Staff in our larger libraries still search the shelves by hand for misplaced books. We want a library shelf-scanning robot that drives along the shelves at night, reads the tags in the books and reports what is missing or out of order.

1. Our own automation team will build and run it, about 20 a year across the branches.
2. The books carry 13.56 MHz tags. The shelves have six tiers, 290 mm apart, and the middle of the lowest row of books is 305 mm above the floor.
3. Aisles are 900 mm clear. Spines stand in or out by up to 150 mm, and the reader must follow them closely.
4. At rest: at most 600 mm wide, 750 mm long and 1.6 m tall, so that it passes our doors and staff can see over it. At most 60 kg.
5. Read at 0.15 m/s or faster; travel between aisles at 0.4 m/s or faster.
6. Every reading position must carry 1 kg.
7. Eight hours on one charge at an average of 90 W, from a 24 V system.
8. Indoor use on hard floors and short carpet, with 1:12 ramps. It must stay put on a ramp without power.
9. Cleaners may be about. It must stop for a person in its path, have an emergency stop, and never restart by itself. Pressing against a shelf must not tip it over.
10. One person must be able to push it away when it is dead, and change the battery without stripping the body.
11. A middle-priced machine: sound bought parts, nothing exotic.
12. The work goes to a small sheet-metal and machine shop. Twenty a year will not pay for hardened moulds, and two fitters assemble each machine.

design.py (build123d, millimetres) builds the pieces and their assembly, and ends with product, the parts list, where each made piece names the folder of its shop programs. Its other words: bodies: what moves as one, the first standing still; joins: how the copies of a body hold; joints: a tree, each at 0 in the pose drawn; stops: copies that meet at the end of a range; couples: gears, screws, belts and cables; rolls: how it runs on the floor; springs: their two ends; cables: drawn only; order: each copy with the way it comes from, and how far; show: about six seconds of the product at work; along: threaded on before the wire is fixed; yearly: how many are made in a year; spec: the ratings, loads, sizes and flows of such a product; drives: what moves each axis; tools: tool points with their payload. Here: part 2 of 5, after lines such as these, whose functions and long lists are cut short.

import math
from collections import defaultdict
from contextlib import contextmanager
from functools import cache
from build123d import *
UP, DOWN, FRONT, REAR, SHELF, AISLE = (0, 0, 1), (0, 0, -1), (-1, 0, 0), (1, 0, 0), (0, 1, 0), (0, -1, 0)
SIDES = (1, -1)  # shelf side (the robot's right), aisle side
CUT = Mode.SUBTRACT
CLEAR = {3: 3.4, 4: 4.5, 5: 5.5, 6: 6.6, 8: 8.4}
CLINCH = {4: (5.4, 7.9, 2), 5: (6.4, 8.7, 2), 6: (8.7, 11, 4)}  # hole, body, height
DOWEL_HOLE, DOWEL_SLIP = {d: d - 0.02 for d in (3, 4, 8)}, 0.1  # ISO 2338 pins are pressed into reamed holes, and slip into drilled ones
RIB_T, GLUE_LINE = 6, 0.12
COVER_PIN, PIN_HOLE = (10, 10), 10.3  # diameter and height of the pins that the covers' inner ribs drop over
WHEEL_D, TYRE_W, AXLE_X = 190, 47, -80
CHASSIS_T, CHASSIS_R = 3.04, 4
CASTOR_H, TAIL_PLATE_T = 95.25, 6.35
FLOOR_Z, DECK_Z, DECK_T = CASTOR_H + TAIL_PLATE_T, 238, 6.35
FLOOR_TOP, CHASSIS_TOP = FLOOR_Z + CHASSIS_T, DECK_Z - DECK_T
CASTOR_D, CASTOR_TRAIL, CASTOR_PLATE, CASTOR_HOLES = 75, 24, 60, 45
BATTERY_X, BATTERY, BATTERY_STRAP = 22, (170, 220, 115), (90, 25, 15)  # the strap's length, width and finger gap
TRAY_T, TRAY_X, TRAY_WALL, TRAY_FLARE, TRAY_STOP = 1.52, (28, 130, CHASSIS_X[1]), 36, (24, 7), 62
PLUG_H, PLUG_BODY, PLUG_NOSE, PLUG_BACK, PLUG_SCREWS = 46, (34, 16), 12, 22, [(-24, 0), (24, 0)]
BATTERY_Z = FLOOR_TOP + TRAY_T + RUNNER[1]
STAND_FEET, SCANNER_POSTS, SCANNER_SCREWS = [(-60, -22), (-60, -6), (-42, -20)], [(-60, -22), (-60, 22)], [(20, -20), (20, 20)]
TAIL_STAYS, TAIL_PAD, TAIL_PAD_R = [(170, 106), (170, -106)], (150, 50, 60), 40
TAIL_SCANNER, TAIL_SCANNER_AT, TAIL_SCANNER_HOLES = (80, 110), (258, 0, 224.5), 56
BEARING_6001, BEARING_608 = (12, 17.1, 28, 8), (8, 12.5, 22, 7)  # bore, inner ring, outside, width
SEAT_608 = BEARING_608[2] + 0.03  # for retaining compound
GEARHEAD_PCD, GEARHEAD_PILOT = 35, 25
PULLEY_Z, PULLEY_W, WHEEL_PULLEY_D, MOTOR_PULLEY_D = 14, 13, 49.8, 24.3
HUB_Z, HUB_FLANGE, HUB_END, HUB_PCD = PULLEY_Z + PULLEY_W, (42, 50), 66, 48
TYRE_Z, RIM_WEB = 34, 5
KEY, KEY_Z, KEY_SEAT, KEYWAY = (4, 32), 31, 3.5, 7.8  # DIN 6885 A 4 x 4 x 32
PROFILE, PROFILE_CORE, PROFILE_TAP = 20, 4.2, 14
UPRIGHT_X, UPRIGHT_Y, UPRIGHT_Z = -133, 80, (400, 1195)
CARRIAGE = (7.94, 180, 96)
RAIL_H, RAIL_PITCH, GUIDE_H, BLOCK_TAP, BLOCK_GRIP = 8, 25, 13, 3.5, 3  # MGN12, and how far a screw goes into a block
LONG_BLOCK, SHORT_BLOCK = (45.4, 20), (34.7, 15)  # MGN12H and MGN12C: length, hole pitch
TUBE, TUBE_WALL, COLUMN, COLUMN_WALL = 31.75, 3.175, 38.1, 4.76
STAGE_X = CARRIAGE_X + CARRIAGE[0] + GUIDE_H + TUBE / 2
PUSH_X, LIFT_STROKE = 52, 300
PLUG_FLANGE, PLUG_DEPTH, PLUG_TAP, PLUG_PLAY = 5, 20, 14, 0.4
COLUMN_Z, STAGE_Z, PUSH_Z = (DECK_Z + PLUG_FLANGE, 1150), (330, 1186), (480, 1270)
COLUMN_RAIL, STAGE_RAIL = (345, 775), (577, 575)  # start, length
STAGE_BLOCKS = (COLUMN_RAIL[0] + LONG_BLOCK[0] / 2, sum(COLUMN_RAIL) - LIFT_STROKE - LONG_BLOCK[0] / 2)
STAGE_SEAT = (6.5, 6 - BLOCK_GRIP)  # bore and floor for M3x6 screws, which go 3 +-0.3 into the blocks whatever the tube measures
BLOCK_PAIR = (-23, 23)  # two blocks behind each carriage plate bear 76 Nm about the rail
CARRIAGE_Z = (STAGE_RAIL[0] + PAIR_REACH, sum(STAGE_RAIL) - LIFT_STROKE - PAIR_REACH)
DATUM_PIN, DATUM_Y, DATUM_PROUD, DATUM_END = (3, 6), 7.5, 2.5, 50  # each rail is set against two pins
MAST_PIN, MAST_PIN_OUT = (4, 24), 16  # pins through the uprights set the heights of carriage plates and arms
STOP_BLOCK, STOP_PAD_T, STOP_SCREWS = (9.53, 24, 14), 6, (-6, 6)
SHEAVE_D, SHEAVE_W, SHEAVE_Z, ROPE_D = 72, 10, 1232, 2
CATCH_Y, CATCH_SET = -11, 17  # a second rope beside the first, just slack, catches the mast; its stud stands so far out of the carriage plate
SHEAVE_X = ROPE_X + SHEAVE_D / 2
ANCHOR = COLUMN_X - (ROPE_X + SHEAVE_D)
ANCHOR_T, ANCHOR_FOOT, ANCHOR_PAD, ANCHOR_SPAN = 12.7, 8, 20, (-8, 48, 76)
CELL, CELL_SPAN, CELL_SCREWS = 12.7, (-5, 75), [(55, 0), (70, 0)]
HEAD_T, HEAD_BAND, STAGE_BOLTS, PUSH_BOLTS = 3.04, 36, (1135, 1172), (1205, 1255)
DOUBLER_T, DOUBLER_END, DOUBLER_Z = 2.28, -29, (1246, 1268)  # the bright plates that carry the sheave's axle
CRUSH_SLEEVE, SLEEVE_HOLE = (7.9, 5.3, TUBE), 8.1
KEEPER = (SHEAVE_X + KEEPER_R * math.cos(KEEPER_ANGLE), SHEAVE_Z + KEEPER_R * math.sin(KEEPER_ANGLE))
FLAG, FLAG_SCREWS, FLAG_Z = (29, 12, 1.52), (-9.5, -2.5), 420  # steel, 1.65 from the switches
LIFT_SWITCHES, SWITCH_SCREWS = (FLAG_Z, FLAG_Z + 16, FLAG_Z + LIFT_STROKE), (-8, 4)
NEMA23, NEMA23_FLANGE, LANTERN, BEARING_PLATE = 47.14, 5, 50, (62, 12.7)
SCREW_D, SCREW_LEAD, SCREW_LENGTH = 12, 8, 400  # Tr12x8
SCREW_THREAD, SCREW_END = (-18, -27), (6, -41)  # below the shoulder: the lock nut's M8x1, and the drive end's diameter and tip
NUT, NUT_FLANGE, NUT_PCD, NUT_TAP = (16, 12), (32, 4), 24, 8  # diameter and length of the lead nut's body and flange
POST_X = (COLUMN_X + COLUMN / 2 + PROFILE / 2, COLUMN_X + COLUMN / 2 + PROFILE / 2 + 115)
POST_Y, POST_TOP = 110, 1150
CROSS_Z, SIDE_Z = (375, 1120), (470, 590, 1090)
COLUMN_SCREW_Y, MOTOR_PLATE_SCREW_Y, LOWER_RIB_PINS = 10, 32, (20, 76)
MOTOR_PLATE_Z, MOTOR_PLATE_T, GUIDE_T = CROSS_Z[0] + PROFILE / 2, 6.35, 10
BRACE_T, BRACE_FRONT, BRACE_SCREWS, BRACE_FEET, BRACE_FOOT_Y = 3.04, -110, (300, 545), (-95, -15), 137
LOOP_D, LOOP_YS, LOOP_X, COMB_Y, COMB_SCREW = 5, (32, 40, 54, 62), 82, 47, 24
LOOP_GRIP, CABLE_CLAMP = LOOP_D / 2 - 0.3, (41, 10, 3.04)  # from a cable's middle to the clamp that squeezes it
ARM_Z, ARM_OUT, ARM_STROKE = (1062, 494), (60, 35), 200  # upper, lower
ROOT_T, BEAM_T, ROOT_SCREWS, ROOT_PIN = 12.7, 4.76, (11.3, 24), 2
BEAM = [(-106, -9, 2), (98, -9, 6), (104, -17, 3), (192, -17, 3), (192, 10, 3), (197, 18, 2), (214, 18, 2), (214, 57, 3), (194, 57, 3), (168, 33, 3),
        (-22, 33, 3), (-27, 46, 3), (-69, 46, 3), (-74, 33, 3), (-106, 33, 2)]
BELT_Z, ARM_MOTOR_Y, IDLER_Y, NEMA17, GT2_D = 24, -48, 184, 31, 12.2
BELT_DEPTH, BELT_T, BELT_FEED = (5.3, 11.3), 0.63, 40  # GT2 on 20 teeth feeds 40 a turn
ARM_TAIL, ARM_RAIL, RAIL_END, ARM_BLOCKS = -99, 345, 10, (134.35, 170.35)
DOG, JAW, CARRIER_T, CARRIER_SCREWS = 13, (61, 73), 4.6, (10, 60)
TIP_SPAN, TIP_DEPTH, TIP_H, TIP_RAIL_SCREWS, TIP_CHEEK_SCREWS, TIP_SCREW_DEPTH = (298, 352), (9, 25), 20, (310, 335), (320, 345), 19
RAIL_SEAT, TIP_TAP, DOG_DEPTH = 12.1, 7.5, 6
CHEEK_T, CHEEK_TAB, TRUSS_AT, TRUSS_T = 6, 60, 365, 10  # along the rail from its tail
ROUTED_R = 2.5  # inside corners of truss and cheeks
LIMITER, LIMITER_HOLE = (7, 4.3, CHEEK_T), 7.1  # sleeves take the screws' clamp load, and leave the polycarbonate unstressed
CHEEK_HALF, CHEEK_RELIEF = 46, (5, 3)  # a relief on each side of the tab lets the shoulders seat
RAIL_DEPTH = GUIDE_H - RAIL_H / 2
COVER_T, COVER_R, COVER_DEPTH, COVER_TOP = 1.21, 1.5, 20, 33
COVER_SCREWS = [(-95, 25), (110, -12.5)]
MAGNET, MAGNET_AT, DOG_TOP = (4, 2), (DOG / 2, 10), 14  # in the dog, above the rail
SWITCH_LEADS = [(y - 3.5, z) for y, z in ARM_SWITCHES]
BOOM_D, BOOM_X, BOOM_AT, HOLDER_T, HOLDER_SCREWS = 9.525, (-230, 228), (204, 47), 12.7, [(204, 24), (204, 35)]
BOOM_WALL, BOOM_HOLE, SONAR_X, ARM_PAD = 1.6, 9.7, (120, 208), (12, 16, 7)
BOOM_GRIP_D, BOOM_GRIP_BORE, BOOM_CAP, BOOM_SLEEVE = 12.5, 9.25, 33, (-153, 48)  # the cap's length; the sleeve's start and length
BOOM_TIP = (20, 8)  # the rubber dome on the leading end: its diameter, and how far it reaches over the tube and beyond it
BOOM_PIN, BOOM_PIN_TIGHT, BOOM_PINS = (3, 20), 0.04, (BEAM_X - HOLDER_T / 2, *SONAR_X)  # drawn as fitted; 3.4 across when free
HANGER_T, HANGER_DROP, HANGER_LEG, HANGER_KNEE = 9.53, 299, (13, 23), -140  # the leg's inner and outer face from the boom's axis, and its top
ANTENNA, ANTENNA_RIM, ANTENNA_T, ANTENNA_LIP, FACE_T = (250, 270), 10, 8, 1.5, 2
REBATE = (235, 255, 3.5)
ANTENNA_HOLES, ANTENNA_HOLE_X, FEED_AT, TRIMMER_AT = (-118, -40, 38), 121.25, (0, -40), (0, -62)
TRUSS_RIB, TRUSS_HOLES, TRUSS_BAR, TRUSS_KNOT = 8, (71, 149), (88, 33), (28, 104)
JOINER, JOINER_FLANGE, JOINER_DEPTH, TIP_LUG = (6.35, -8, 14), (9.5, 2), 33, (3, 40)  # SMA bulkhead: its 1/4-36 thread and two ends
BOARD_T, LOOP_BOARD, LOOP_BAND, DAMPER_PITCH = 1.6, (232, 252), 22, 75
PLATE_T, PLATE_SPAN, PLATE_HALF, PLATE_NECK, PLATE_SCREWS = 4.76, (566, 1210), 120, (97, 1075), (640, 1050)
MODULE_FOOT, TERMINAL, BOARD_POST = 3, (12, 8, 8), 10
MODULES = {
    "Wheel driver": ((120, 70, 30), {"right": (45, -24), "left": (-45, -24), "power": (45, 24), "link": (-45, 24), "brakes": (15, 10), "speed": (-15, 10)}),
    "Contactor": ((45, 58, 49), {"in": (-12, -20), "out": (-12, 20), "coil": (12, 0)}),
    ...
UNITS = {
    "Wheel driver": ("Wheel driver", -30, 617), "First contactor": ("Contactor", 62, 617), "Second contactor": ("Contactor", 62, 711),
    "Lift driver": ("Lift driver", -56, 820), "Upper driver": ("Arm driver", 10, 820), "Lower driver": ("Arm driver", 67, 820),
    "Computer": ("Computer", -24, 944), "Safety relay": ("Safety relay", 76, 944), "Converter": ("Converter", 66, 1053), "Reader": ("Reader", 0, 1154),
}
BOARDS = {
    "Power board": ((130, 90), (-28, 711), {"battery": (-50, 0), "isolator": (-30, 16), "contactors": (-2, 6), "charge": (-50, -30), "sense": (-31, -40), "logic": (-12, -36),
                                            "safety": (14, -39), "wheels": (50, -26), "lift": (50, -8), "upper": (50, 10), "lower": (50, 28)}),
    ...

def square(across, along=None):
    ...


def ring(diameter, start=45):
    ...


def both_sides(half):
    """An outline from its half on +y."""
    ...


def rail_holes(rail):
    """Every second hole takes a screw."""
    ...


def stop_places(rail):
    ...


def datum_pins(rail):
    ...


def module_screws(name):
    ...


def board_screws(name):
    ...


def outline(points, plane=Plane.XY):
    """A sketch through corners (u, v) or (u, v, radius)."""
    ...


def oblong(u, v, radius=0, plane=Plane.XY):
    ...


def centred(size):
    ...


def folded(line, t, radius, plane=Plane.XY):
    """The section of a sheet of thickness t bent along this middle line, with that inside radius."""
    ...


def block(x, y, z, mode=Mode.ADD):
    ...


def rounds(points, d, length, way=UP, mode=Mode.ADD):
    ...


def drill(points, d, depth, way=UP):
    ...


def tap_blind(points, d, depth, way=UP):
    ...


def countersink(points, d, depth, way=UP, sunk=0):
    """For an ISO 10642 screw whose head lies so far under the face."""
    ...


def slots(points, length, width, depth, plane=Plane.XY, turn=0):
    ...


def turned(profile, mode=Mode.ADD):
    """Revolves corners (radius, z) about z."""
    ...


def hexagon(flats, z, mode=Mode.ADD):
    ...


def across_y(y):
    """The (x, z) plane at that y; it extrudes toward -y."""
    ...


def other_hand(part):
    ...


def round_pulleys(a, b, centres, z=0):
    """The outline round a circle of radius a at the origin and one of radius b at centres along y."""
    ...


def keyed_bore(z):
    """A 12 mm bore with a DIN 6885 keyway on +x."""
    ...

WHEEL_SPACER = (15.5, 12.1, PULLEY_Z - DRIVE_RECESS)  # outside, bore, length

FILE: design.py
BEARING_SPACER = (12, 8.1, (TUBE - BEARING_608[3]) / 2)


def sleeve(outside, bore, length):
    with BuildPart() as part:
        rounds([(0, 0)], outside, length)
        drill([(0, 0)], bore, length)
    return part.part


def make_wheel_spacer():
    return sleeve(*WHEEL_SPACER)


# ---------------------------------------------------------------- Frame and lift


def profile_section():
    """20 x 20 profile with four 6 mm slots for M5 nuts."""
    face = [(10, -10), (10, -3.1), (8.2, -3.1), (8.2, -5.5), (6.6, -5.5), (3.9, -2.8), (3.9, 2.8), (6.6, 5.5), (8.2, 5.5), (8.2, 3.1), (10, 3.1)]
    return [(c * u - s * v, s * u + c * v) for c, s in ((1, 0), (0, 1), (-1, 0), (0, -1)) for u, v in face]


def profile_bar(length, tapped=True, along_x=(), along_y=(), hole=CLEAR[5]):
    with BuildPart() as bar:
        extrude(outline(profile_section()), length)
        drill([(0, 0)], PROFILE_CORE, length)
        if tapped:
            drill([(0, 0, 0), (0, 0, length - PROFILE_TAP)], 5, PROFILE_TAP)
        if along_x:
            drill([(-PROFILE / 2, 0, z) for z in along_x], hole, PROFILE, REAR)
        if along_y:
            drill([(0, -PROFILE / 2, z) for z in along_y], hole, PROFILE, SHELF)
    return bar.part


def make_frame_post():
    return profile_bar(POST_TOP - DECK_Z, along_x=[z - DECK_Z for z in SIDE_Z], along_y=[z - DECK_Z for z in CROSS_Z])


def make_cross_member():
    half = POST_Y - PROFILE / 2
    return profile_bar(2 * half, along_x=[half + s * COLUMN_SCREW_Y for s in SIDES])


def make_side_member():
    return profile_bar(POST_X[1] - POST_X[0] - PROFILE)


def make_upright():
    pins = [*CARRIAGE_Z, *(z + ROOT_PIN for z in ARM_Z)]
    return profile_bar(UPRIGHT_Z[1] - UPRIGHT_Z[0], tapped=False, along_x=[z - UPRIGHT_Z[0] for z in pins], hole=MAST_PIN[0] + DOWEL_SLIP)


@cache
def make_right_brace():
    t, y, x0, x1, top = BRACE_T, POST_Y + PROFILE / 2, BRACE_FRONT, POST_X[0] + PROFILE / 2, BRACE_SCREWS[1] + 15
    with BuildPart() as brace:
        line = [(y + t / 2, DECK_Z + 20), (y + t / 2, DECK_Z + t / 2), (BRACE_FOOT_Y + 9, DECK_Z + t / 2)]
        extrude(folded(line, t, CHASSIS_R, Plane.YZ.offset(x0)), x1 - x0)
        extrude(outline([(x0, DECK_Z + 20), (x0, DECK_Z + 30), (x1 - 24, top, 3), (x1, top, 3), (x1, DECK_Z + 20)], across_y(y + t)), t)
        extrude(outline([(x0 + 22, DECK_Z + 28, 6), (x1 - 28, DECK_Z + 230, 4), (x1 - 28, DECK_Z + 28, 6)], across_y(y + t)), t, mode=CUT)
        drill([(POST_X[0], y, z) for z in BRACE_SCREWS], CLEAR[5], t, SHELF)
        slots([(x1, CROSS_Z[0])], PROFILE + 17, 17, t, across_y(y + t))  # clear of the cross member's washer
        drill([(x, BRACE_FOOT_Y, DECK_Z) for x in BRACE_FEET], CLEAR[5], t)
    return brace.part


def make_left_brace():
    return other_hand(make_right_brace())


def square_tube(size, wall, z):
    block(centred(size), centred(size), z)
    block(centred(size - 2 * wall), centred(size - 2 * wall), z, CUT)


def stop_holes(rail):
    return [(y, z) for z in stop_places(rail) for y in STOP_SCREWS]


def make_column():
    half = COLUMN / 2
    with BuildPart() as column:
        square_tube(COLUMN, COLUMN_WALL, COLUMN_Z)
        drill([(-half, 0, z) for z in rail_holes(COLUMN_RAIL)], 3, COLUMN_WALL, REAR)
        drill([(-half, *p) for p in stop_holes(COLUMN_RAIL)], 3, COLUMN_WALL, REAR)
        drill([(-half, *p) for p in datum_pins(COLUMN_RAIL)], DOWEL_HOLE[DATUM_PIN[0]], COLUMN_WALL, REAR)
        drill([(half, s * COLUMN_SCREW_Y, z) for s in SIDES for z in CROSS_Z], 5, COLUMN_WALL, FRONT)
        drill([(x, -half, z) for x in SWITCH_SCREWS for z in LIFT_SWITCHES], 3, COLUMN_WALL, SHELF)
        drill([(0, -half, z) for z in (COLUMN_Z[0] + PLUG_DEPTH / 2, COLUMN_Z[1] - PLUG_DEPTH / 2)], CLEAR[4], COLUMN, SHELF)
    return column.part


STAGE_SCREWS = [(y, z + v) for z in STAGE_BLOCKS for y, v in square(20, LONG_BLOCK[1])]


def make_stage_post():
    half = TUBE / 2
    with BuildPart() as post:
        square_tube(TUBE, TUBE_WALL, STAGE_Z)
        drill([(-half, *p) for p in STAGE_SCREWS], STAGE_SEAT[0], TUBE - STAGE_SEAT[1], REAR)
        drill([(half, *p) for p in STAGE_SCREWS], CLEAR[3], STAGE_SEAT[1], FRONT)
        drill([(-half, *p) for p in datum_pins(STAGE_RAIL)], DOWEL_HOLE[DATUM_PIN[0]], TUBE_WALL, REAR)
        drill([(-half, 0, z) for z in rail_holes(STAGE_RAIL)], 3, TUBE_WALL, REAR)
        drill([(-half, *p) for p in stop_holes(STAGE_RAIL)], 3, TUBE_WALL, REAR)
        drill([(0, -half, z) for z in STAGE_BOLTS], SLEEVE_HOLE, TUBE, SHELF)
        drill([(x, -half, FLAG_Z) for x in FLAG_SCREWS], 3, TUBE_WALL, SHELF)
    return post.part


def make_switch_flag():
    with BuildPart() as flag:
        extrude(oblong(centred(FLAG[0]), centred(FLAG[1]), 1), FLAG[2])
        drill([(x, 0) for x in FLAG_SCREWS], CLEAR[3], FLAG[2])
    return flag.part


def make_push_tube():
    with BuildPart() as tube:
        square_tube(TUBE, TUBE_WALL, PUSH_Z)
        drill([(0, -TUBE / 2, z) for z in PUSH_BOLTS], SLEEVE_HOLE, TUBE, SHELF)
        drill([(0, -TUBE / 2, PUSH_Z[0] + 14)], CLEAR[4], TUBE, SHELF)
    return tube.part


def tube_plug(size, wall, cross_z):
    """A flange under z = 0 and a spigot above it, with a tapped hole in two of its sides."""
    spigot = size - 2 * wall - PLUG_PLAY
    block(centred(size), centred(size), (-PLUG_FLANGE, 0))
    extrude(oblong(centred(spigot), centred(spigot), 3), PLUG_DEPTH)
    for s in SIDES:
        tap_blind([(0, s * spigot / 2, cross_z)], 4, 9, (0, -s, 0))


def make_column_plug():
    with BuildPart() as plug:
        tube_plug(COLUMN, COLUMN_WALL, PLUG_DEPTH / 2)
        chamfer(plug.faces().sort_by(Axis.Z)[-1].edges(), 0.5)
        tap_blind([(s * ANCHOR, 0, -PLUG_FLANGE) for s in SIDES], 4, PLUG_TAP)
    return plug.part


def make_anchor_block():
    """About the rope's axis, on the column's top plug; the load cell's fixed end lies on its pad, and the second rope hangs in its lug."""
    x0, x1, x2 = ANCHOR_SPAN
    with BuildPart() as anchor:
        side = [(x0, 0), (x2, 0), (x2, ANCHOR_PAD), (x1, ANCHOR_PAD), (x1, ANCHOR_FOOT, 4), (x0, ANCHOR_FOOT)]
        extrude(outline(side, across_y(ANCHOR_T / 2)), ANCHOR_T)
        top = ANCHOR_PAD + CELL
        block((8, 24), (CATCH_Y, 0), (0, ANCHOR_FOOT))
        lug = [(8, 0), (24, 0), (24, top), (-6, top), (-6, ANCHOR_PAD), (8, ANCHOR_PAD, 2)]
        extrude(outline(lug, across_y(CATCH_Y + 4)), 8.5)
        drill([(0, CATCH_Y, ANCHOR_PAD)], CLEAR[4], CELL)
        countersink([(x, 0, ANCHOR_FOOT) for x in (0, 2 * ANCHOR)], 4, ANCHOR_FOOT, DOWN)
        tap_blind([(*p, ANCHOR_PAD) for p in CELL_SCREWS], 4, 10, DOWN)
    return anchor.part


NUT_SEAT, NUT_WAY = (NUT[0] + 0.2, NUT[1] + 1), SCREW_D + 1


def make_nut_plug():
    with BuildPart() as plug:
        tube_plug(TUBE, TUBE_WALL, 14)
        chamfer(plug.faces().sort_by(Axis.Z)[-1].edges(), 0.5)
        drill([(0, 0, -PLUG_FLANGE)], NUT_WAY, PLUG_FLANGE + PLUG_DEPTH)
        drill([(0, 0, -PLUG_FLANGE)], *NUT_SEAT)
        tap_blind([(*p, -PLUG_FLANGE) for p in ring(NUT_PCD)], 3, NUT_TAP)
    return plug.part


def make_motor_plate():
    """NEMA 23 face, on the lower cross members."""
    t = MOTOR_PLATE_T
    with BuildPart() as plate:
        extrude(oblong((POST_X[0] - PUSH_X - 9, POST_X[1] - PUSH_X + 9), (-42, 42), 5), t)
        drill([(0, 0)], 38.3, t)
        drill(square(NEMA23) + [(x - PUSH_X, s * MOTOR_PLATE_SCREW_Y) for x in POST_X for s in SIDES], CLEAR[5], t)
    return plate.part


def make_bearing_plate():
    """Seat for a 608 bearing; its shoulder bears on the outer ring only."""
    size, t = BEARING_PLATE
    with BuildPart() as plate:
        extrude(oblong(centred(size), centred(size), 6), t)
        drill([(0, 0)], 17, t)
        drill([(0, 0, t)], SEAT_608, BEARING_608[3], DOWN)
        chamfer(plate.faces().sort_by(Axis.Z)[-1].inner_wires()[0].edges(), 0.4)
        drill(square(NEMA23), CLEAR[5], t)
    return plate.part


def make_push_guide():
    """Steadies the push tube, and is set to it in wide holes; the fixed ends of the cable loops are clamped in its wings."""
    x0, x1, wing = POST_X[0] - PUSH_X - 10, POST_X[1] - PUSH_X + 10, LOOP_X - PUSH_X - LOOP_GRIP
    with BuildPart() as guide:
        extrude(outline(both_sides([(x0, 24, 4), (wing, 24, 2), (wing, 70, 2), (x1, 70, 4)])), GUIDE_T)
        block(centred(TUBE + 0.8), centred(TUBE + 0.8), (0, GUIDE_T), CUT)
        slots([(wing, s * y) for s in SIDES for y in LOOP_YS], 2 * LOOP_GRIP + LOOP_D, LOOP_D, GUIDE_T)
        tap_blind([(wing, s * COMB_Y, GUIDE_T / 2) for s in SIDES], 3, 9, REAR)
        drill([(x - PUSH_X, 0) for x in POST_X], 7, GUIDE_T)
    return guide.part


def make_cable_clamp():
    length, width, t = CABLE_CLAMP
    with BuildPart() as clamp:
        extrude(oblong(centred(length), centred(width), 2), t)
        drill([(0, 0)], CLEAR[3], t)
    return clamp.part


HEAD_BOLTS = [*((STAGE_X, z) for z in STAGE_BOLTS), *((PUSH_X, z) for z in PUSH_BOLTS), KEEPER]


def make_head_plate():
    x0, x1, x2, x3 = STAGE_X - TUBE / 2, STAGE_X + TUBE / 2, PUSH_X - TUBE / 2, PUSH_X + TUBE / 2
    top, band, z0, z1 = PUSH_Z[1], PUSH_Z[1] - HEAD_BAND, STAGE_BOLTS[0] - 10, PUSH_BOLTS[0] - 10
    with BuildPart() as plate:
        extrude(outline([(x0, z0, 3), (x1, z0, 3), (x1, band, 16), (x2, band, 8), (x2, z1, 3), (x3, z1, 3), (x3, top, 3), (x0, top, 3)]), HEAD_T)
        drill(HEAD_BOLTS, CLEAR[5], HEAD_T)
        drill([(SHEAVE_X, SHEAVE_Z)], CLEAR[8], HEAD_T)
    return plate.part


def make_head_doubler():
    x, z, (low, top) = SHEAVE_X, SHEAVE_Z, DOUBLER_Z
    with BuildPart() as doubler:
        extrude(outline([(x - 10, z - 10, 6), (x + 10, z - 10, 6), (x + 16, low, 5), (DOUBLER_END, low, 3), (DOUBLER_END, top, 3), (x + 6, top, 6), (x - 10, z + 6, 6)]), DOUBLER_T)
        drill([KEEPER], CLEAR[5], DOUBLER_T)
        drill([(x, z)], CLEAR[8], DOUBLER_T)
    return doubler.part


def sheave_profile():
    """Rim with a groove for each rope, and the seat for a 608 bearing against a lip."""
    rim, root, half, seat, depth = SHEAVE_D / 2 + 1.5, (SHEAVE_D - ROPE_D) / 2, SHEAVE_W / 2, SEAT_608 / 2, BEARING_608[3] / 2
    outside, end = [(rim - 0.5, half), (rim, half - 0.5)], CATCH_Y - 3.5
    for z in (0, CATCH_Y):
        outside += [(rim, z + 1.5), (root, z + 1.5, 1.499), (root, z - 1.5, 1.499), (rim, z - 1.5)]
    return [*outside, (rim, end)], [(seat + 0.5, half), (seat, half - 0.5), (seat, -depth), (9, -depth), (9, end)]


def make_sheave():
    outside, inside = sheave_profile()
    with BuildPart() as sheave:
        turned(outside + inside[::-1])
    return sheave.part


def make_bearing_spacer():
    return sleeve(*BEARING_SPACER)


def make_crush_sleeve():
    return sleeve(*CRUSH_SLEEVE)


def make_stop_block():
    t, width, height = STOP_BLOCK
    with BuildPart() as stop:
        extrude(oblong(centred(height), centred(width), 1), t)
        drill([(0, y) for y in STOP_SCREWS], CLEAR[3], t)
    return stop.part


def make_stop_pad():
    with BuildPart() as pad:
        extrude(oblong(centred(STOP_BLOCK[0] - 0.5), centred(STOP_BLOCK[1] - 2), 1), STOP_PAD_T)
    return pad.part


CARRIAGE_SCREWS, CARRIAGE_SUNK = square(2 * UPRIGHT_Y, 76), CARRIAGE[0] + BLOCK_GRIP - 10
PAIR_SCREWS = [(u, z + v) for z in BLOCK_PAIR for u, v in square(20, LONG_BLOCK[1])]  # MGN12H blocks
COMB_SCREWS = [s * COMB_Y + k * COMB_SCREW for s in SIDES for k in SIDES]


def make_carriage_plate():
    t, width, height = CARRIAGE
    with BuildPart() as plate:
        extrude(oblong(centred(width), centred(height), 4), t)
        countersink(PAIR_SCREWS, 3, t, sunk=CARRIAGE_SUNK)
        drill(CARRIAGE_SCREWS, CLEAR[5], t)
        drill([(s * UPRIGHT_Y, 0) for s in SIDES], DOWEL_HOLE[MAST_PIN[0]], t)
        drill([(u, 0) for u in COMB_SCREWS], 3, t)
        tap_blind([(0, height / 2, t / 2)], 4, 14, AISLE)
        tap_blind([(CATCH_Y, height / 2, t / 2)], 4, 9, AISLE)  # ends above the block's screw
    return plate.part


COMB_FOOT, COMB_LOOP = 6, 28
COMB_H = COMB_LOOP + LOOP_GRIP


def make_cable_comb():
    """The moving ends of four cable loops are clamped in it."""
    with BuildPart() as comb:
        extrude(oblong(centred(2 * COMB_SCREW + 8), (-7, 7), 2), COMB_FOOT)
        extrude(oblong(centred(2 * COMB_SCREW - 7), (-7, 7), 1), COMB_H)
        slots([(y - COMB_Y, COMB_H) for y in LOOP_YS], 2 * LOOP_GRIP + LOOP_D, LOOP_D, 14, across_y(7), 90)
        drill([(0, 0, COMB_H)], 4, 9, DOWN)  # for an M3 insert
        drill([(s * COMB_SCREW, 0) for s in SIDES], CLEAR[3], COMB_FOOT)
    return comb.part


# ---------------------------------------------------------------- Arms and antennas

MOTOR_SCREWS = [(ARM_MOTOR_Y + u, BELT_Z + v) for u, v in square(NEMA17)]
BLOCK_SCREWS = [(y + u, v) for y in ARM_BLOCKS for u, v in square(SHORT_BLOCK[1], 20)]
BEAM_SUNK = BEAM_T + BLOCK_GRIP - 8
BEAM_SCREWS = [(s * UPRIGHT_Y, z) for s in SIDES for z in ROOT_SCREWS]


def make_arm_beam():
    with BuildPart() as beam:
        extrude(outline(BEAM, Plane.YZ), BEAM_T)
        holes = [([(ARM_MOTOR_Y, BELT_Z)], 22.2), (MOTOR_SCREWS, CLEAR[3]), (BEAM_SCREWS, CLEAR[5]), (COVER_SCREWS, 3),
                 (SWITCH_LEADS, 2.4), ([BOOM_AT], 10.2)]
        for spots, d in holes:  # the first is the pilot of a NEMA 17 motor
            drill([(0, *p) for p in spots], d, BEAM_T, REAR)
        countersink([(BEAM_T, *p) for p in BLOCK_SCREWS + HOLDER_SCREWS], 3, BEAM_T, FRONT, BEAM_SUNK)
        slots([(IDLER_Y, BELT_Z)], 7.4, CLEAR[3], BEAM_T, Plane.YZ)
    return beam.part


def make_root_spacer():
    with BuildPart() as spacer:
        extrude(oblong(centred(PROFILE), (-3, COVER_TOP), 2), ROOT_T)
        drill([(0, z) for z in ROOT_SCREWS], CLEAR[5], ROOT_T)
        drill([(0, ROOT_PIN)], DOWEL_HOLE[MAST_PIN[0]], ROOT_T)
    return spacer.part


def make_arm_cover():
    t, x = COVER_T, -COVER_DEPTH - COVER_T / 2
    y0, z0, y1, relief = BEAM[0][0] - 0.2, BEAM[0][1], BEAM[3][0], 2
    side, top = y0 + COVER_R, COVER_TOP - COVER_R
    with BuildPart() as cover:
        face = [(side, z0), *BEAM[1:4], (y1, top), (side + relief, top), (side + relief, top - relief), (side, top - relief)]
        extrude(outline(face, Plane.YZ.offset(x - t / 2)), t)
        extrude(folded([(x, top - 1), (x, COVER_TOP + t / 2), (-0.3, COVER_TOP + t / 2)], t, COVER_R, across_y(y1)), y1 - side - relief)
        extrude(folded([(x, side + 1), (x, y0 - t / 2), (-0.3, y0 - t / 2)], t, COVER_R, Plane.XY.offset(z0)), top - relief - z0)
        drill([(-COVER_DEPTH, *p) for p in COVER_SCREWS], CLEAR[3], t, FRONT)
    return cover.part


def make_arm_pad():
    with BuildPart() as pad:
        extrude(oblong((0, ARM_PAD[0]), centred(ARM_PAD[1]), 1), ARM_PAD[2])
    return pad.part


BUFFER_T = ARM_BLOCKS[0] - SHORT_BLOCK[0] / 2 - (ARM_TAIL + ARM_STROKE + DOG)


def make_arm_buffer():
    """Lies round the rail against the first block."""
    with BuildPart() as buffer:
        extrude(outline(both_sides([(0, 9), (10, 9), (10, 6.5), (4.5, 6.5)])), BUFFER_T)
    return buffer.part


JAW_FOOT, JAW_TOP, JAW_DEPTH = 14, BELT_Z - GT2_D / 2, (BELT_DEPTH[0] - 0.8, BELT_DEPTH[1] + 0.3)
CLAMP_T, CLAMP_GROOVE, CLAMP_SCREWS = 4, (1.2, 0.8), [(-14.6, JAW[0] + 3), (-14.6, JAW[1] - 3)]
CLAMP_TEETH = range(JAW[0] + 1, JAW[1], 2)


def make_belt_clamp():
    """Its grooves take six teeth of the GT2 belt."""
    width, depth = CLAMP_GROOVE
    with BuildPart() as clamp:
        block((-GUIDE_H - CARRIER_T, -JAW_DEPTH[0]), JAW, (0, CLAMP_T))
        slots([(-JAW_DEPTH[0], y) for y in CLAMP_TEETH], 2 * (JAW_DEPTH[1] - JAW_DEPTH[0]) + width, width, depth)
        drill(CLAMP_SCREWS, CLEAR[3], CLAMP_T)
    return clamp.part


def make_belt_carrier():
    """On the rail's tail: the dog meets the stops and carries the switches' magnet, the belt's back lies on the jaw, and the clamp sits on the ledge beside it."""
    front = (-GUIDE_H - CARRIER_T, -GUIDE_H)
    with BuildPart() as carrier:
        plan = [(0, -9), (JAW[1], -9), (JAW[1], JAW_TOP), (JAW[0], JAW_TOP), (JAW[0], DOG_TOP, 3), (0, DOG_TOP)]
        extrude(outline(plan, Plane.YZ.offset(front[0])), CARRIER_T)
        for z in ((-9, -RAIL_SEAT / 2), (RAIL_SEAT / 2, DOG_TOP)):
            block((-GUIDE_H, -DOG_DEPTH), (0, DOG), z)
        drill([(-DOG_DEPTH, *MAGNET_AT)], MAGNET[0] + 0.1, MAGNET[1], FRONT)
        block((-GUIDE_H, -JAW_DEPTH[1]), JAW, (9, JAW_TOP))
        block((-JAW_DEPTH[1], -JAW_DEPTH[0]), JAW, (JAW_FOOT, JAW_TOP - BELT_T))
        tap_blind([(*p, JAW_TOP) for p in CLAMP_SCREWS], 3, 7, DOWN)
        drill([(front[0], y, 0) for y in CARRIER_SCREWS], 3, CARRIER_T, REAR)
    return carrier.part

def make_tip_fitting():
    with BuildPart() as fitting:
        block((-TIP_DEPTH[1], -TIP_DEPTH[0]), TIP_SPAN, centred(TIP_H))
        block((-TIP_LUG[1], -TIP_DEPTH[1]), (TIP_SPAN[0], TIP_SPAN[0] + TIP_LUG[0]), centred(TIP_H))
        drill([(-JOINER_DEPTH, TIP_SPAN[0], 0)], JOINER[0] + 0.15, TIP_LUG[0], SHELF)
        block((-GUIDE_H, -TIP_DEPTH[0]), TIP_SPAN, centred(RAIL_SEAT), CUT)  # seat for an MGN12 rail
        tap_blind([(-GUIDE_H, y, 0) for y in TIP_RAIL_SCREWS], 3, TIP_TAP, FRONT)
        drill([(-TIP_SCREW_DEPTH, y, -TIP_H / 2) for y in TIP_CHEEK_SCREWS], 4, TIP_H)
    return fitting.part


def make_cheek():
    tab, (width, depth) = CHEEK_TAB / 2, CHEEK_RELIEF
    half = [(CHEEK_HALF, TRUSS_AT - 12, 6), (CHEEK_HALF, TRUSS_AT), (tab + width + depth, TRUSS_AT),
            (tab + width, TRUSS_AT - depth, ROUTED_R), (tab, TRUSS_AT - depth, ROUTED_R), (tab, TRUSS_AT + TRUSS_T)]
    head = [(s * x - RAIL_DEPTH, *rest) for s, corners in zip(SIDES, (half, half[::-1])) for x, *rest in corners]
    with BuildPart() as cheek:
        extrude(outline([(-28, TIP_SPAN[0] + 2, 3), (8, TIP_SPAN[0] + 2, 3), *head]), CHEEK_T)
        drill([(-TIP_SCREW_DEPTH, y) for y in TIP_CHEEK_SCREWS], LIMITER_HOLE, CHEEK_T)
    return cheek.part


def make_truss():
    low, high = (Vector(ANTENNA_HOLE_X, v) for v in TRUSS_HOLES)
    bar, knot, foot = Vector(TRUSS_BAR), Vector(TRUSS_KNOT), Vector(45, -17.5)
    ribs = [(foot, bar), (bar, low), (low, knot), (knot, high), (knot, Vector(knot.X, bar.Y)), (bar, Vector(0, bar.Y)), (knot, Vector(0, knot.Y))]
    with BuildPart() as truss:
        with BuildSketch():
            for a, b in ribs:
                SlotCenterPoint((a + b) / 2, b, TRUSS_RIB)
            with Locations((low + high) / 2 - Vector(2, 0)):
                RectangleRounded(14, high.Y - low.Y + 16, 3)
            Polygon((0, foot.Y - TRUSS_RIB / 2), (foot.X, foot.Y - TRUSS_RIB / 2), (foot.X, bar.Y), (0, bar.Y), align=None)
            mirror(about=Plane.YZ)
            for amount in (ROUTED_R, -ROUTED_R):  # rounds the inside corners
                offset(amount=amount)
            with Locations(*((0, s * (TIP_H + CHEEK_T) / 2) for s in SIDES)):
                SlotCenterToCenter(CHEEK_TAB, CHEEK_T + 0.2, mode=CUT)
        extrude(amount=TRUSS_T)
        drill([(s * ANTENNA_HOLE_X, v) for s in SIDES for v in TRUSS_HOLES], CLEAR[3], TRUSS_T)
    return truss.part


def make_boom_holder():
    y, z = BOOM_AT
    with BuildPart() as holder:
        extrude(oblong((y - 10, y + 10), (19, z + 12), 3, Plane.YZ.offset(-HOLDER_T)), HOLDER_T)
        drill([(0, y, z)], BOOM_HOLE, HOLDER_T, FRONT)
        tap_blind([(0, *p) for p in HOLDER_SCREWS], 3, 9, FRONT)
        drill([(-HOLDER_T / 2, y, z)], 4, 12)
        drill([(-HOLDER_T / 2, y - BOOM_PIN[1] / 2, z)], *BOOM_PIN, SHELF)
    return holder.part


def make_boom():
    with BuildPart() as boom:
        add(sleeve(BOOM_D, BOOM_D - 2 * BOOM_WALL, BOOM_X[1] - BOOM_X[0]))
        drill([(-BOOM_D, 0, x - BOOM_X[0]) for x in BOOM_PINS], BOOM_PIN[0], 2 * BOOM_D, REAR)
    return boom.part


CLIP = (22, 9, 11)  # width along the boom, and how far it stands out to the sensor and above


def make_sensor_clip():
    width, face, top = CLIP
    with BuildPart() as clip:
        extrude(oblong((-8, face), (-9, top), 2, Plane.YZ.offset(-width / 2)), width)
        drill([(-width / 2, 0, 0)], BOOM_HOLE, width, REAR)
        drill([(0, 0, 0)], 5, top)  # for an M4 insert
    return clip.part


def make_sonar_hanger():
    """About the boom's axis; it stands on edge to the way that its sonar measures."""
    t, half, top, (inner, outer), foot = HANGER_T, BOOM_PIN[1] / 2, CLIP[2], HANGER_LEG, -HANGER_DROP - 12
    with BuildPart() as hanger:
        side = [(-half, top, 3), (half, top, 3), (half, -10, 20), (outer, HANGER_KNEE, 20), (outer, foot, 2), (inner, foot, 2), (inner, HANGER_KNEE, 20), (-half, -10, 20)]
        extrude(outline(side, Plane.YZ.offset(-t / 2)), t)
        drill([(-t / 2, 0, 0)], BOOM_HOLE, t, REAR)
        drill([(0, -half, 0)], *BOOM_PIN, SHELF)
        drill([(0, 0, 0)], 4, top)
    return hanger.part


def antenna_sheet(width, height, radius, t, z=0, mode=Mode.ADD):
    extrude(oblong(centred(width), centred(height), radius, Plane.XY.offset(z)), t, mode=mode)


def make_antenna_frame():
    with BuildPart() as frame:
        antenna_sheet(*ANTENNA, 3, ANTENNA_T)
        antenna_sheet(*(size - 2 * ANTENNA_RIM for size in ANTENNA), 2, ANTENNA_T, mode=CUT)
        antenna_sheet(*REBATE, ANTENNA_T, ANTENNA_LIP, CUT)
        drill([(s * ANTENNA_HOLE_X, v) for s in SIDES for v in ANTENNA_HOLES], 3, ANTENNA_T)
    return frame.part


def make_antenna_back():
    with BuildPart() as back:
        antenna_sheet(REBATE[0] - 0.5, REBATE[1] - 0.5, REBATE[2], FACE_T)
        drill([FEED_AT], 12, FACE_T)  # for an SMA plug
        drill([TRIMMER_AT], 9, FACE_T)
    return back.part


def make_antenna_face():
    with BuildPart() as face:
        antenna_sheet(*ANTENNA, 3, FACE_T)
    return face.part


def loop_window():
    """The opening in the loop board, round the tongue that carries the jack and the tuning parts."""
    x, y = (size / 2 - LOOP_BAND for size in LOOP_BOARD)
    tip = FEED_AT[1] + 12
    return [(-x, -y), (-20, -y), (-20, tip), (20, tip), (20, -y), (x, -y), (x, y), (-x, y)]


def make_loop_board():
    with BuildPart() as board:
        antenna_sheet(*LOOP_BOARD, 3, BOARD_T)
        extrude(outline([(*p, 3) for p in loop_window()]), BOARD_T, mode=CUT)
    return board.part


# ---------------------------------------------------------------- Electronics


def make_electronics_plate():
    with BuildPart() as plate:
        extrude(oblong(centred(2 * PLATE_HALF), (PLATE_SPAN[0], PLATE_NECK[1]), 5), PLATE_T)
        extrude(oblong(centred(2 * PLATE_NECK[0]), PLATE_SPAN, 5), PLATE_T)
        drill([(s * POST_Y, v) for s in SIDES for v in PLATE_SCREWS], CLEAR[5], PLATE_T)
        slots([(s * PLATE_HALF, SIDE_Z[1]) for s in SIDES], PROFILE + 17, 17, PLATE_T)  # clear of the side members' washers
        drill([(u + a, v + b) for name, u, v in UNITS.values() for a, b in module_screws(name)], 4, PLATE_T)
        drill([(u + a, v + b) for name, (_, (u, v), _) in BOARDS.items() for a, b in board_screws(name)], 4.2, PLATE_T)
    return plate.part


def bare_board(name):
    width, height = BOARDS[name][0]
    with BuildPart() as board:
        extrude(oblong(centred(width), centred(height), 3), BOARD_T)
        drill(board_screws(name), 3.2, BOARD_T)
    return board.part


def make_power_board():
    return bare_board("Power board")


def make_gap_controller():
    return bare_board("Gap controller")


# ---------------------------------------------------------------- Bought parts

SCREW_STANDARDS = {"Cap screw": "ISO4762", "Button screw": "ISO7380", "Countersunk screw": "ISO10642", "Set screw": "ISO4026"}


def make_screw(kind, d, length):
    r, lead = d / 2, min(0.12 * d, 0.6)
    small_key = {3: 2, 4: 2.5, 5: 3, 6: 4, 8: 5}[d]
    if kind == "Cap screw":
        head, top, key = {3: 2.75, 4: 3.5, 5: 4.25, 6: 5}[d], d, {3: 2.5, 4: 3, 5: 4, 6: 5}[d]
        upper = [(r, 0), (head, 0), (head, 0.9 * d), (head - 0.1 * d, d)]
    elif kind == "Button screw":
        head, top, key = {3: 2.85, 4: 3.8, 5: 4.75, 6: 5.25, 8: 7}[d], 0.55 * d, small_key
        upper = [(r, 0), (head, 0), (head, 0.08 * d), (0.75 * head, 0.38 * d), (0.48 * head, top)]
    elif kind == "Countersunk screw":
        top, key, upper = 0, small_key, [(r, -0.62 * d), (1.12 * d, 0)]
    else:
        top, key, upper = 0, d / 2, [(r, 0)]
    with BuildPart() as screw:
        turned([(0, -length), (r - lead, -length), (r, lead - length), *upper, (0, top)])
        hexagon(key, (top - 0.4 * d, top), CUT)
    return screw.part


def make_lock_nut(d):
    flats, body, height = {3: (5.5, 2.4, 4), 5: (8, 4.7, 6.2), 8: (13, 6.8, 9.2)}[d]
    with BuildPart() as nut:
        hexagon(flats, (0, body))
        rounds([(0, 0)], 0.9 * flats, height)
        drill([(0, 0)], d, height)
    return nut.part


def make_nut(flats, d, height):
    with BuildPart() as nut:
        hexagon(flats, (0, height))
        drill([(0, 0)], d, height)
    return nut.part


def make_pin(d, length, lead):
    """A dowel or a disc magnet."""
    with BuildPart() as pin:
        rounds([(0, 0)], d, length)
        chamfer(pin.edges().filter_by(GeomType.CIRCLE), lead)
    return pin.part


def make_cover_pin():
    r, height = COVER_PIN[0] / 2, COVER_PIN[1]
    with BuildPart() as pin:
        turned([(0, -5), (2, -5), (2.5, -4.5), (2.5, 0), (r, 0), (r, RIB_T), (r - 1.8, height), (0, height)])
        hexagon(4, (height - 3, height), CUT)
    return pin.part


def make_clinch_nut(d):
    hole, body, height = CLINCH[d]
    with BuildPart() as nut:
        turned([(d / 2, -0.9), (hole / 2, -0.9), (hole / 2, 0), (body / 2, 0), (body / 2, height), (d / 2, height)])
    return nut.part


def make_insert(d):
    with BuildPart() as insert:
        turned([(d / 2, 0), (d / 2 + 0.5, 0), (d / 2 + 0.5, -6), (d / 2, -6)])
    return insert.part


def make_end_cap():
    with BuildPart() as cap:
        extrude(oblong(centred(PROFILE), centred(PROFILE), 1.5), 3)
        rounds([(0, 0)], PROFILE_CORE + 0.04, 7, DOWN)
    return cap.part


def make_slot_nut():
    """M5 nut for a 6 mm slot that runs along x; z = 0 is the profile's face. Its sprung ball bears on the slot's floor."""
    with BuildPart() as nut:
        half = [(2.9, -0.4), (2.9, -1.8), (5, -1.8), (5, -3.4), (3.4, -5)]
        extrude(outline([*half, *((-u, v) for u, v in reversed(half))], Plane.YZ.offset(-5)), 10)
        drill([(0, 0)], 5, 5, DOWN)
        with Locations((3.8, 0, -5)):
            Sphere(1.1)
    return nut.part


PILLAR_TAP = 12


def make_pillar(d, flats, length, stud):
    """Hexagon spacer with a stud below z = 0 and a tapped hole on top."""
    with BuildPart() as pillar:
        hexagon(flats, (0, length))
        rounds([(0, 0)], d, stud, DOWN)
        drill([(0, 0, length)], d, 2.5 * d, DOWN)
    return pillar.part


def make_motor_pillar():
    with BuildPart() as pillar:
        hexagon(8, (0, LANTERN))
        drill([(0, 0, 0), (0, 0, LANTERN - PILLAR_TAP)], 5, PILLAR_TAP)
    return pillar.part


def make_bearing_ring(size, outer):
    bore, between, outside, width = size
    seat, inner, edge = (outside / 2, between / 2 + 0.05, -0.3) if outer else (bore / 2, between / 2, 0.3)
    with BuildPart() as part:
        turned([(inner, 0), (seat + edge, 0), (seat, abs(edge)), (seat, width - abs(edge)), (seat + edge, width), (inner, width)])
    return part.part


def make_grommet(hole, t):
    r = hole / 2
    with BuildPart() as grommet:
        turned([(r - 3, -3), (r, -3), (r + 1.2, 0), (r, 0), (r, t), (r + 3, t), (r + 3, t + 2), (r - 3, t + 2)])
    return grommet.part


def flatted_shaft(d, length):
    with BuildPart() as shaft:
        turned([(0, -12), (d / 2, -12), (d / 2, length - 0.4), (d / 2 - 0.4, length), (0, length)])
        block((d / 2 - 0.5, d), (-d, d), (3, length), CUT)
    return shaft.part


def motor_face(pilot, shaft, holes, d, depth):
    rounds([(0, 0)], pilot, 2)
    drill([(0, 0, -12.05)], shaft + 0.06, 15)
    drill(holes, d, depth, DOWN)


def stepper_stack(size, z, corner):
    h = size / 2
    extrude(outline(both_sides([(-h, h - corner), (corner - h, h), (h - corner, h), (h, h - corner)]), Plane.XY.offset(z[0])), z[1] - z[0])


WHEEL_PLUG, WHEEL_RELEASE, LIFT_PLUG, ARM_PLUG = (24, 0, -110), (24, 0, -97), (34, 0, -102), (27, 0, -21)


def plug_housing(mouth):
    x, _, z = mouth
    block((x - 9, x), (-7, 7), (z - 6, z + 6))


def make_wheel_motor():
    """Planetary head, flat brushless motor with its encoder, and brake, with the plug and the seat for the brake's release cable on +x."""
    with BuildPart() as motor:
        turned([(0, 0), (21, 0), (21, -55), (20, -55), (20, -58), (21, -58), (21, -88), (18, -88), (18, -91), (20, -91), (20, -120), (0, -120)])
        plug_housing(WHEEL_PLUG)
        rounds([WHEEL_RELEASE], 8, 8, FRONT)
        motor_face(GEARHEAD_PILOT, 8, ring(GEARHEAD_PCD), 4, 8)
    return motor.part


def make_lift_motor():
    """NEMA 23 stepper with plain holes in its flange, then its brake and its encoder."""
    with BuildPart() as motor:
        stepper_stack(57, (-NEMA23_FLANGE, 0), 2)
        stepper_stack(56, (-76, -NEMA23_FLANGE), 16)
        rounds([(0, 0, -76)], 54, 40, DOWN)
        stepper_stack(56, (-136, -116), 16)
        plug_housing(LIFT_PLUG)
        motor_face(38.1, 8, square(NEMA23), 5.2, NEMA23_FLANGE)
    return motor.part


def make_arm_motor():
    """Flat NEMA 17 stepper with an encoder."""
    with BuildPart() as motor:
        stepper_stack(42, (-8, 0), 3)
        stepper_stack(41.6, (-20, -8), 5)
        stepper_stack(42, (-46, -20), 3)
        plug_housing(ARM_PLUG)
        motor_face(22, 5, square(NEMA17), 3, 5)
    return motor.part


def toothed(d, teeth, z, groove):
    rounds([(0, 0, z[0])], d, z[1] - z[0])
    turns = [2 * math.pi * (k + 0.5) / teeth for k in range(teeth)]
    drill([((d - groove / 3) / 2 * math.cos(a), (d - groove / 3) / 2 * math.sin(a), z[0]) for a in turns], groove, z[1] - z[0])


def make_wheel_pulley():
    """Without flanges, so that the slackened belt slips off sideways."""
    with BuildPart() as pulley:
        toothed(WHEEL_PULLEY_D, 32, (0, PULLEY_W), 3.1)
        keyed_bore((0, PULLEY_W))
    return pulley.part


def make_motor_pulley():
    with BuildPart() as pulley:
        toothed(MOTOR_PULLEY_D, 16, (1, PULLEY_W - 1), 3.1)
        rounds([(0, 0, 0), (0, 0, PULLEY_W - 1)], MOTOR_PULLEY_D + 5, 1)
        rounds([(0, 0)], 20, 7, DOWN)
        drill([(0, 0, -7)], 8, PULLEY_W + 7)
        drill([(0, 0, -3.5)], 4, 10, REAR)
    return pulley.part


def make_arm_pulley():
    """Stands on the beam's front face, its boss inside the motor's pilot hole."""
    with BuildPart() as pulley:
        toothed(GT2_D, 20, (BELT_DEPTH[0] - 0.3, BELT_DEPTH[1] + 0.3), 1.1)
        rounds([(0, 0, -2.5)], 16, BELT_DEPTH[0] + 2.2)
        rounds([(0, 0, BELT_DEPTH[1] + 0.3)], 16, 1)
        drill([(0, 0, -2.5)], 5, 16)
        drill([(0, 0, 1.5)], 3, 8, REAR)
    return pulley.part


def make_idler_wheel():
    with BuildPart() as wheel:
        toothed(GT2_D, 20, (BELT_DEPTH[0] - 0.3, BELT_DEPTH[1] + 0.3), 1.1)
        rounds([(0, 0, BELT_DEPTH[0] - 1.3), (0, 0, BELT_DEPTH[1] + 0.3)], 16, 1)
        drill([(0, 0)], 5.06, 14)
    return wheel.part


IDLER_H = 13.4


def make_idler_sleeve():
    with BuildPart() as core:
        turned([(1.55, 0), (3.5, 0), (3.5, 3.95), (2.5, 3.95), (2.5, 12.65), (3.5, 12.65), (3.5, IDLER_H), (1.55, IDLER_H)])
    return core.part


def make_belt(first, second, centres, t, width):
    """Round a pulley at the origin and one at centres along y."""
    with BuildPart() as belt:
        for grow, mode in ((t, Mode.ADD), (0, CUT)):
            extrude(round_pulleys(first / 2 + grow, second / 2 + grow, centres), width, dir=UP, mode=mode)
    return belt.part


def make_key():
    with BuildPart() as key:
        with BuildSketch(Plane.YZ):
            SlotOverall(KEY[1], KEY[0], rotation=90)
        extrude(amount=KEY[0])
    return key.part


def make_rim():
    z0, z1, web = TYRE_Z + 2, TYRE_Z + TYRE_W - 2, HUB_FLANGE[1]
    with BuildPart() as rim:
        turned([(13.05, web + 0.5), (13.55, web), (56, web), (56, z0), (60, z0), (60, z1), (56, z1), (56, web + RIM_WEB), (13.05, web + RIM_WEB)])
        drill([(*p, web) for p in ring(HUB_PCD)], CLEAR[5], RIM_WEB)
        drill([(*p, web) for p in ring(86, 0) + ring(86)], 18, RIM_WEB)
    return rim.part


def make_tyre():
    with BuildPart() as tyre:
        turned([(60, TYRE_Z, 1), (WHEEL_D / 2, TYRE_Z, 16), (WHEEL_D / 2, TYRE_Z + TYRE_W, 16), (60, TYRE_Z + TYRE_W, 1)])
    return tyre.part


CASTOR_AXLE = (CASTOR_TRAIL, 0, CASTOR_D / 2 - CASTOR_H)


def make_castor_plate():
    with BuildPart() as plate:
        extrude(oblong(centred(CASTOR_PLATE), centred(CASTOR_PLATE), 6), 3, dir=DOWN)
        turned([(0, -3), (22, -3), (22, -8), (6, -8), (6, -13.1), (9, -13.1), (9, -15), (0, -15)])
        drill(square(CASTOR_HOLES), CLEAR[6], 3, DOWN)
    return plate.part


def make_castor_fork():
    x, _, z = CASTOR_AXLE
    with BuildPart() as fork:
        turned([(6.05, -8.05), (22, -8.05), (22, -13.05), (6.05, -13.05)])
        for y in (15.5, -13):
            extrude(outline([(-15, -12), (15, -12), (x + 12, z - 10, 8), (x - 8, z - 10, 8)], across_y(y)), 2.5)
        rounds([(x, -17, z)], 8, 34, SHELF)
    return fork.part


def make_castor_wheel():
    with BuildPart() as wheel:
        turned([(4.04, -12.8), (9, -12.8), (9, -12), (CASTOR_D / 2, -12, 7), (CASTOR_D / 2, 12, 7), (9, 12), (9, 12.8), (4.04, 12.8)])
    return wheel.part


def make_battery_plug():
    """Its flange bears on z = 0, and its nose finds the pack's socket within 2 mm."""
    with BuildPart() as plug:
        block(*map(centred, PLUG_BODY), (-PLUG_BACK, TRAY_T + PLUG_NOSE))
        chamfer(plug.faces().sort_by(Axis.Z)[-1].edges(), 2)
        extrude(oblong((-30, 30), (-11, 11), 3), 6, dir=DOWN)
        drill(PLUG_SCREWS, 3, 6, DOWN)
    return plug.part


def make_battery():
    """With its socket sunk into the front."""
    socket = Plane.YZ.shift_origin((0, 0, FLOOR_TOP + PLUG_H - BATTERY_Z))
    with BuildPart() as battery:
        block((0, BATTERY[0]), centred(BATTERY[1]), (0, BATTERY[2]))
        fillet(battery.edges(), 4)
        extrude(oblong((-32, 32), (-13, 13), 3, socket), 3, mode=CUT)
        extrude(oblong(*(centred(size + 0.4) for size in PLUG_BODY), 0, socket), PLUG_NOSE + 1, mode=CUT)
        length, width, gap = BATTERY_STRAP
        loop = both_sides([(BATTERY[0] - 1, length / 2), (BATTERY[0] + gap + 1, length / 2 - 4)])
        extrude(folded(loop, 2, 4, Plane.XY.offset((BATTERY[2] - width) / 2)), width)
    return battery.part


def make_bumper_pad(length, height, t):
    with BuildPart() as pad:
        extrude(outline([(-height / 2, 0), (height / 2, 0), (height / 2, t, 4), (-height / 2, t, 4)], Plane.YZ.offset(-length / 2)), length)
    return pad.part


def make_tail_pad():
    length, height, t = TAIL_PAD
    with BuildPart() as pad:
        extrude(outline([(-length / 2, 0), (length / 2, 0), (length / 2, t, TAIL_PAD_R), (-length / 2, t, TAIL_PAD_R)], across_y(height / 2)), height)
        fillet(pad.edges().filter_by(Plane.XZ).filter_by(lambda edge: edge.center().Z > 1), 4)
    return pad.part


def make_scanner():
    """Hokuyo UTM-30LX, hanging from its base at z = 0."""
    with BuildPart() as scanner:
        extrude(oblong((-30, 30), (-30, 30), 7), 43, dir=DOWN)
        turned([(0, -43), (27, -43), (27, -48), (25, -48), (24, -77), (0, -77)])
        drill(SCANNER_SCREWS, 3, 6, DOWN)
    return scanner.part


def make_scanner_cap():
    with BuildPart() as cap:
        turned([(0, -77), (28, -77), (28, -87, 4), (0, -87)])
    return cap.part


def make_tail_scanner():
    """Hanging from its base at z = 0, with its window below the skirt's hem."""
    size, height = TAIL_SCANNER
    with BuildPart() as scanner:
        extrude(oblong(centred(size), centred(size), 10), height / 2, dir=DOWN)
        turned([(0, -height / 2), (30, -height / 2), (35, 10 - height), (36, 10 - height), (36, -height, 4), (0, -height)])
        drill(square(TAIL_SCANNER_HOLES), 4, 8, DOWN)
    return scanner.part


def rail_section(gap=0):
    half = [(0, 6 + gap), (4.4 + gap, 6 + gap), (5.5, 5 + gap), (6.6 - gap, 6 + gap), (RAIL_H + gap, 6 + gap)]
    return both_sides(half)


def make_rail(length, first):
    """MGN12 rail along z, its seat on x = 0."""
    holes = [(RAIL_H, 0, first + RAIL_PITCH * k) for k in range(round(length / RAIL_PITCH))]
    with BuildPart() as rail:
        extrude(outline(rail_section()), length)
        drill(holes, 3.5, RAIL_H, FRONT)
        drill(holes, 6, 4.5, FRONT)
    return rail.part


def make_block(length, pitch):
    with BuildPart() as carriage:
        block((3, GUIDE_H), (-13.5, 13.5), centred(length - 10))
        block((3, GUIDE_H - 0.5), (-13, 13), centred(length))
        extrude(outline(rail_section(0.04)), length, both=True, mode=CUT)
        tap_blind([(GUIDE_H, y, z) for y, z in square(20, pitch)], 3, BLOCK_TAP, FRONT)
    return carriage.part


def make_lead_screw():
    """About its shoulder; below this the journal for a 608 bearing, the lock nut's thread, and the drive end with its flat."""
    r, journal, end, tip, neck = SCREW_D / 2, BEARING_608[0] / 2, SCREW_END[0] / 2, SCREW_END[1], SCREW_THREAD[1]
    top = tip + SCREW_LENGTH
    with BuildPart() as screw:
        turned([(0, tip), (end - 0.4, tip), (end, tip + 0.4), (end, neck), (journal - 0.5, neck), (journal, neck + 0.5), (journal, 0), (r, 0), (r, top - 1), (r - 1, top), (0, top)])
        block((end - 0.5, r), (-r, r), (tip, neck - 2), CUT)
    return screw.part


def make_lead_nut():
    bore, (body, length), (flange, t) = SCREW_D / 2 + 0.04, NUT, NUT_FLANGE
    with BuildPart() as nut:
        turned([(bore, -t), (flange / 2, -t), (flange / 2, 0), (body / 2, 0), (body / 2, length), (bore, length)])
        drill(ring(NUT_PCD), 3.5, t, DOWN)
    return nut.part


THRUST_NUT = (14, 8, 6.5)  # across flats, thread, height
COUPLING_L, COUPLING_SCREWS = 30, ((4, 5), (SCREW_END[0] / 2, 24))  # the bore's radius and the height at each set screw


def make_coupling():
    (motor, _), (screw, _) = COUPLING_SCREWS
    with BuildPart() as coupling:
        turned([(motor, 0), (10, 0), (10, 10), (9, 10), (9, 19), (10, 19), (10, COUPLING_L), (screw, COUPLING_L), (screw, 15), (motor, 15)])
        drill([(0, 0, z) for _, z in COUPLING_SCREWS], 4, 10, REAR)
    return coupling.part


def make_load_cell():
    with BuildPart() as cell:
        block(CELL_SPAN, centred(CELL), (0, CELL))
        drill([(x, -CELL / 2, CELL / 2) for x in (24, 31)], 9, CELL, SHELF)
        drill([(0, 0), *CELL_SCREWS], CLEAR[4], CELL)
    return cell.part


ROPE_END, ROPE_STUD, ROPE_SET = 20, 25, (14, 6)  # shank, thread, and what stands out of the carriage plate and the load cell for setting


def make_rope_end():
    with BuildPart() as stud:
        rounds([(0, 0)], 4, ROPE_STUD, DOWN)
        hexagon(6, (0, 4))
        rounds([(0, 0)], 5, ROPE_END)
    return stud.part


def make_lift_switch():
    with BuildPart() as switch:
        extrude(oblong((-44, 10), (-6, 6), 1.5), 7)
        drill([(x, 0) for x in SWITCH_SCREWS], CLEAR[3], 7)
    return switch.part


def make_plain(length, width, height):
    with BuildPart() as part:
        block(centred(length), centred(width), (0, height))
    return part.part


def make_coaxial_joiner():
    """Its flange bears on z = 0."""
    d, start, end = JOINER
    with BuildPart() as joiner:
        hexagon(JOINER_FLANGE[0], (-JOINER_FLANGE[1], 0))
        rounds([(0, 0, start)], d, end - start)
    return joiner.part


def make_boom_cap():
    with BuildPart() as cap:
        turned([(0, -1.5), (BOOM_GRIP_D / 2, -1.5, 1.4), (BOOM_GRIP_D / 2, BOOM_CAP), (0, BOOM_CAP)])
        drill([(0, 0)], BOOM_GRIP_BORE, BOOM_CAP)
    return cap.part


def make_boom_tip():
    """About the tube's end."""
    d, reach = BOOM_TIP
    with BuildPart() as tip:
        turned([(0, -reach), (d / 2, -reach, 1), (d / 2, reach, reach), (0, reach)])
        drill([(0, 0)], BOOM_GRIP_BORE, reach, DOWN)
    return tip.part


def make_sonar():
    with BuildPart() as sonar:
        block((-11, 11), (-10, 10), (0, 4))
        turned([(0, 4), (8.2, 4), (8.2, 15.5), (6.8, 15.5), (6.8, 14), (0, 14)])
    return sonar.part


def make_module(name):
    """A finned case on a foot with two lugs, and its terminals."""
    (width, height, depth), terminals = MODULES[name]
    with BuildPart() as module:
        extrude(oblong(centred(width), centred(height + 20), 3), MODULE_FOOT)
        extrude(oblong(centred(width), centred(height), 3), depth)
        drill(module_screws(name), CLEAR[4], MODULE_FOOT)
        for u in range(-int(width / 2) + 8, int(width / 2) - 8, 8):
            block((u, u + 4), (-height / 2 + 22, -8), (depth - 4, depth), CUT)
        for u, v in terminals.values():
            block((u - TERMINAL[0] / 2, u + TERMINAL[0] / 2), (v - TERMINAL[1] / 2, v + TERMINAL[1] / 2), (depth - 4, depth + TERMINAL[2]))
    return module.part


CONTROL_DEPTH = 42


def panel_control(head):
    """A 22 mm panel unit: its head outside z = 0, its thread and contacts behind the panel."""
    turned([*head, (14.5, 0), (11, 0), (11, -16), (10, -16), (10, -CONTROL_DEPTH), (0, -CONTROL_DEPTH)])


def make_stop_button():
    with BuildPart() as button:
        panel_control([(0, 30), (20, 30, 7), (20, 19), (9, 17), (9, 8), (14.5, 8)])
    return button.part


def make_reset_button():
    with BuildPart() as button:
        panel_control([(0, 9), (11, 9, 1), (11, 7), (14.5, 7, 1.5)])
    return button.part


def make_isolator():
    with BuildPart() as isolator:
        panel_control([(0, 10), (14.5, 10, 2)])
        extrude(oblong((-14, 14), (-3, 3), 2, Plane.XY.offset(10)), 12)
    return isolator.part


def make_brake_release():
    with BuildPart() as release:
        panel_control([(0, 8), (14.5, 8, 2)])
        extrude(oblong((-5, 5), (-19, 19), 4, Plane.XY.offset(8)), 16)
    return release.part


def make_charge_socket():
    with BuildPart() as socket:
        panel_control([(0, -12), (8, -12), (8, 4), (14.5, 4)])
    return socket.part


# ---------------------------------------------------------------- Where each copy stands, in the order of assembly

# Screws that join metal to metal go in with medium thread locker, and the 608 bearings' outer rings with retaining compound.
# Locker cracks polycarbonate, ABS and acrylic: every screw through or into plastic, and all in the tip fittings, have a nylon patch and go in dry.
PLACES, BODIES, JOINS, STEPS = defaultdict(list), defaultdict(list, base=[]), [], [[]]


def copy_at(piece, place, body):
    PLACES[piece].append(place)
    BODIES[body].append(f"{piece}-{len(PLACES[piece])}")
    return BODIES[body][-1]


def put(names, way, travel):
    STEPS[-1].append({"put": names, "from": [round(v, 5) for v in way], "travel": travel})
    return names
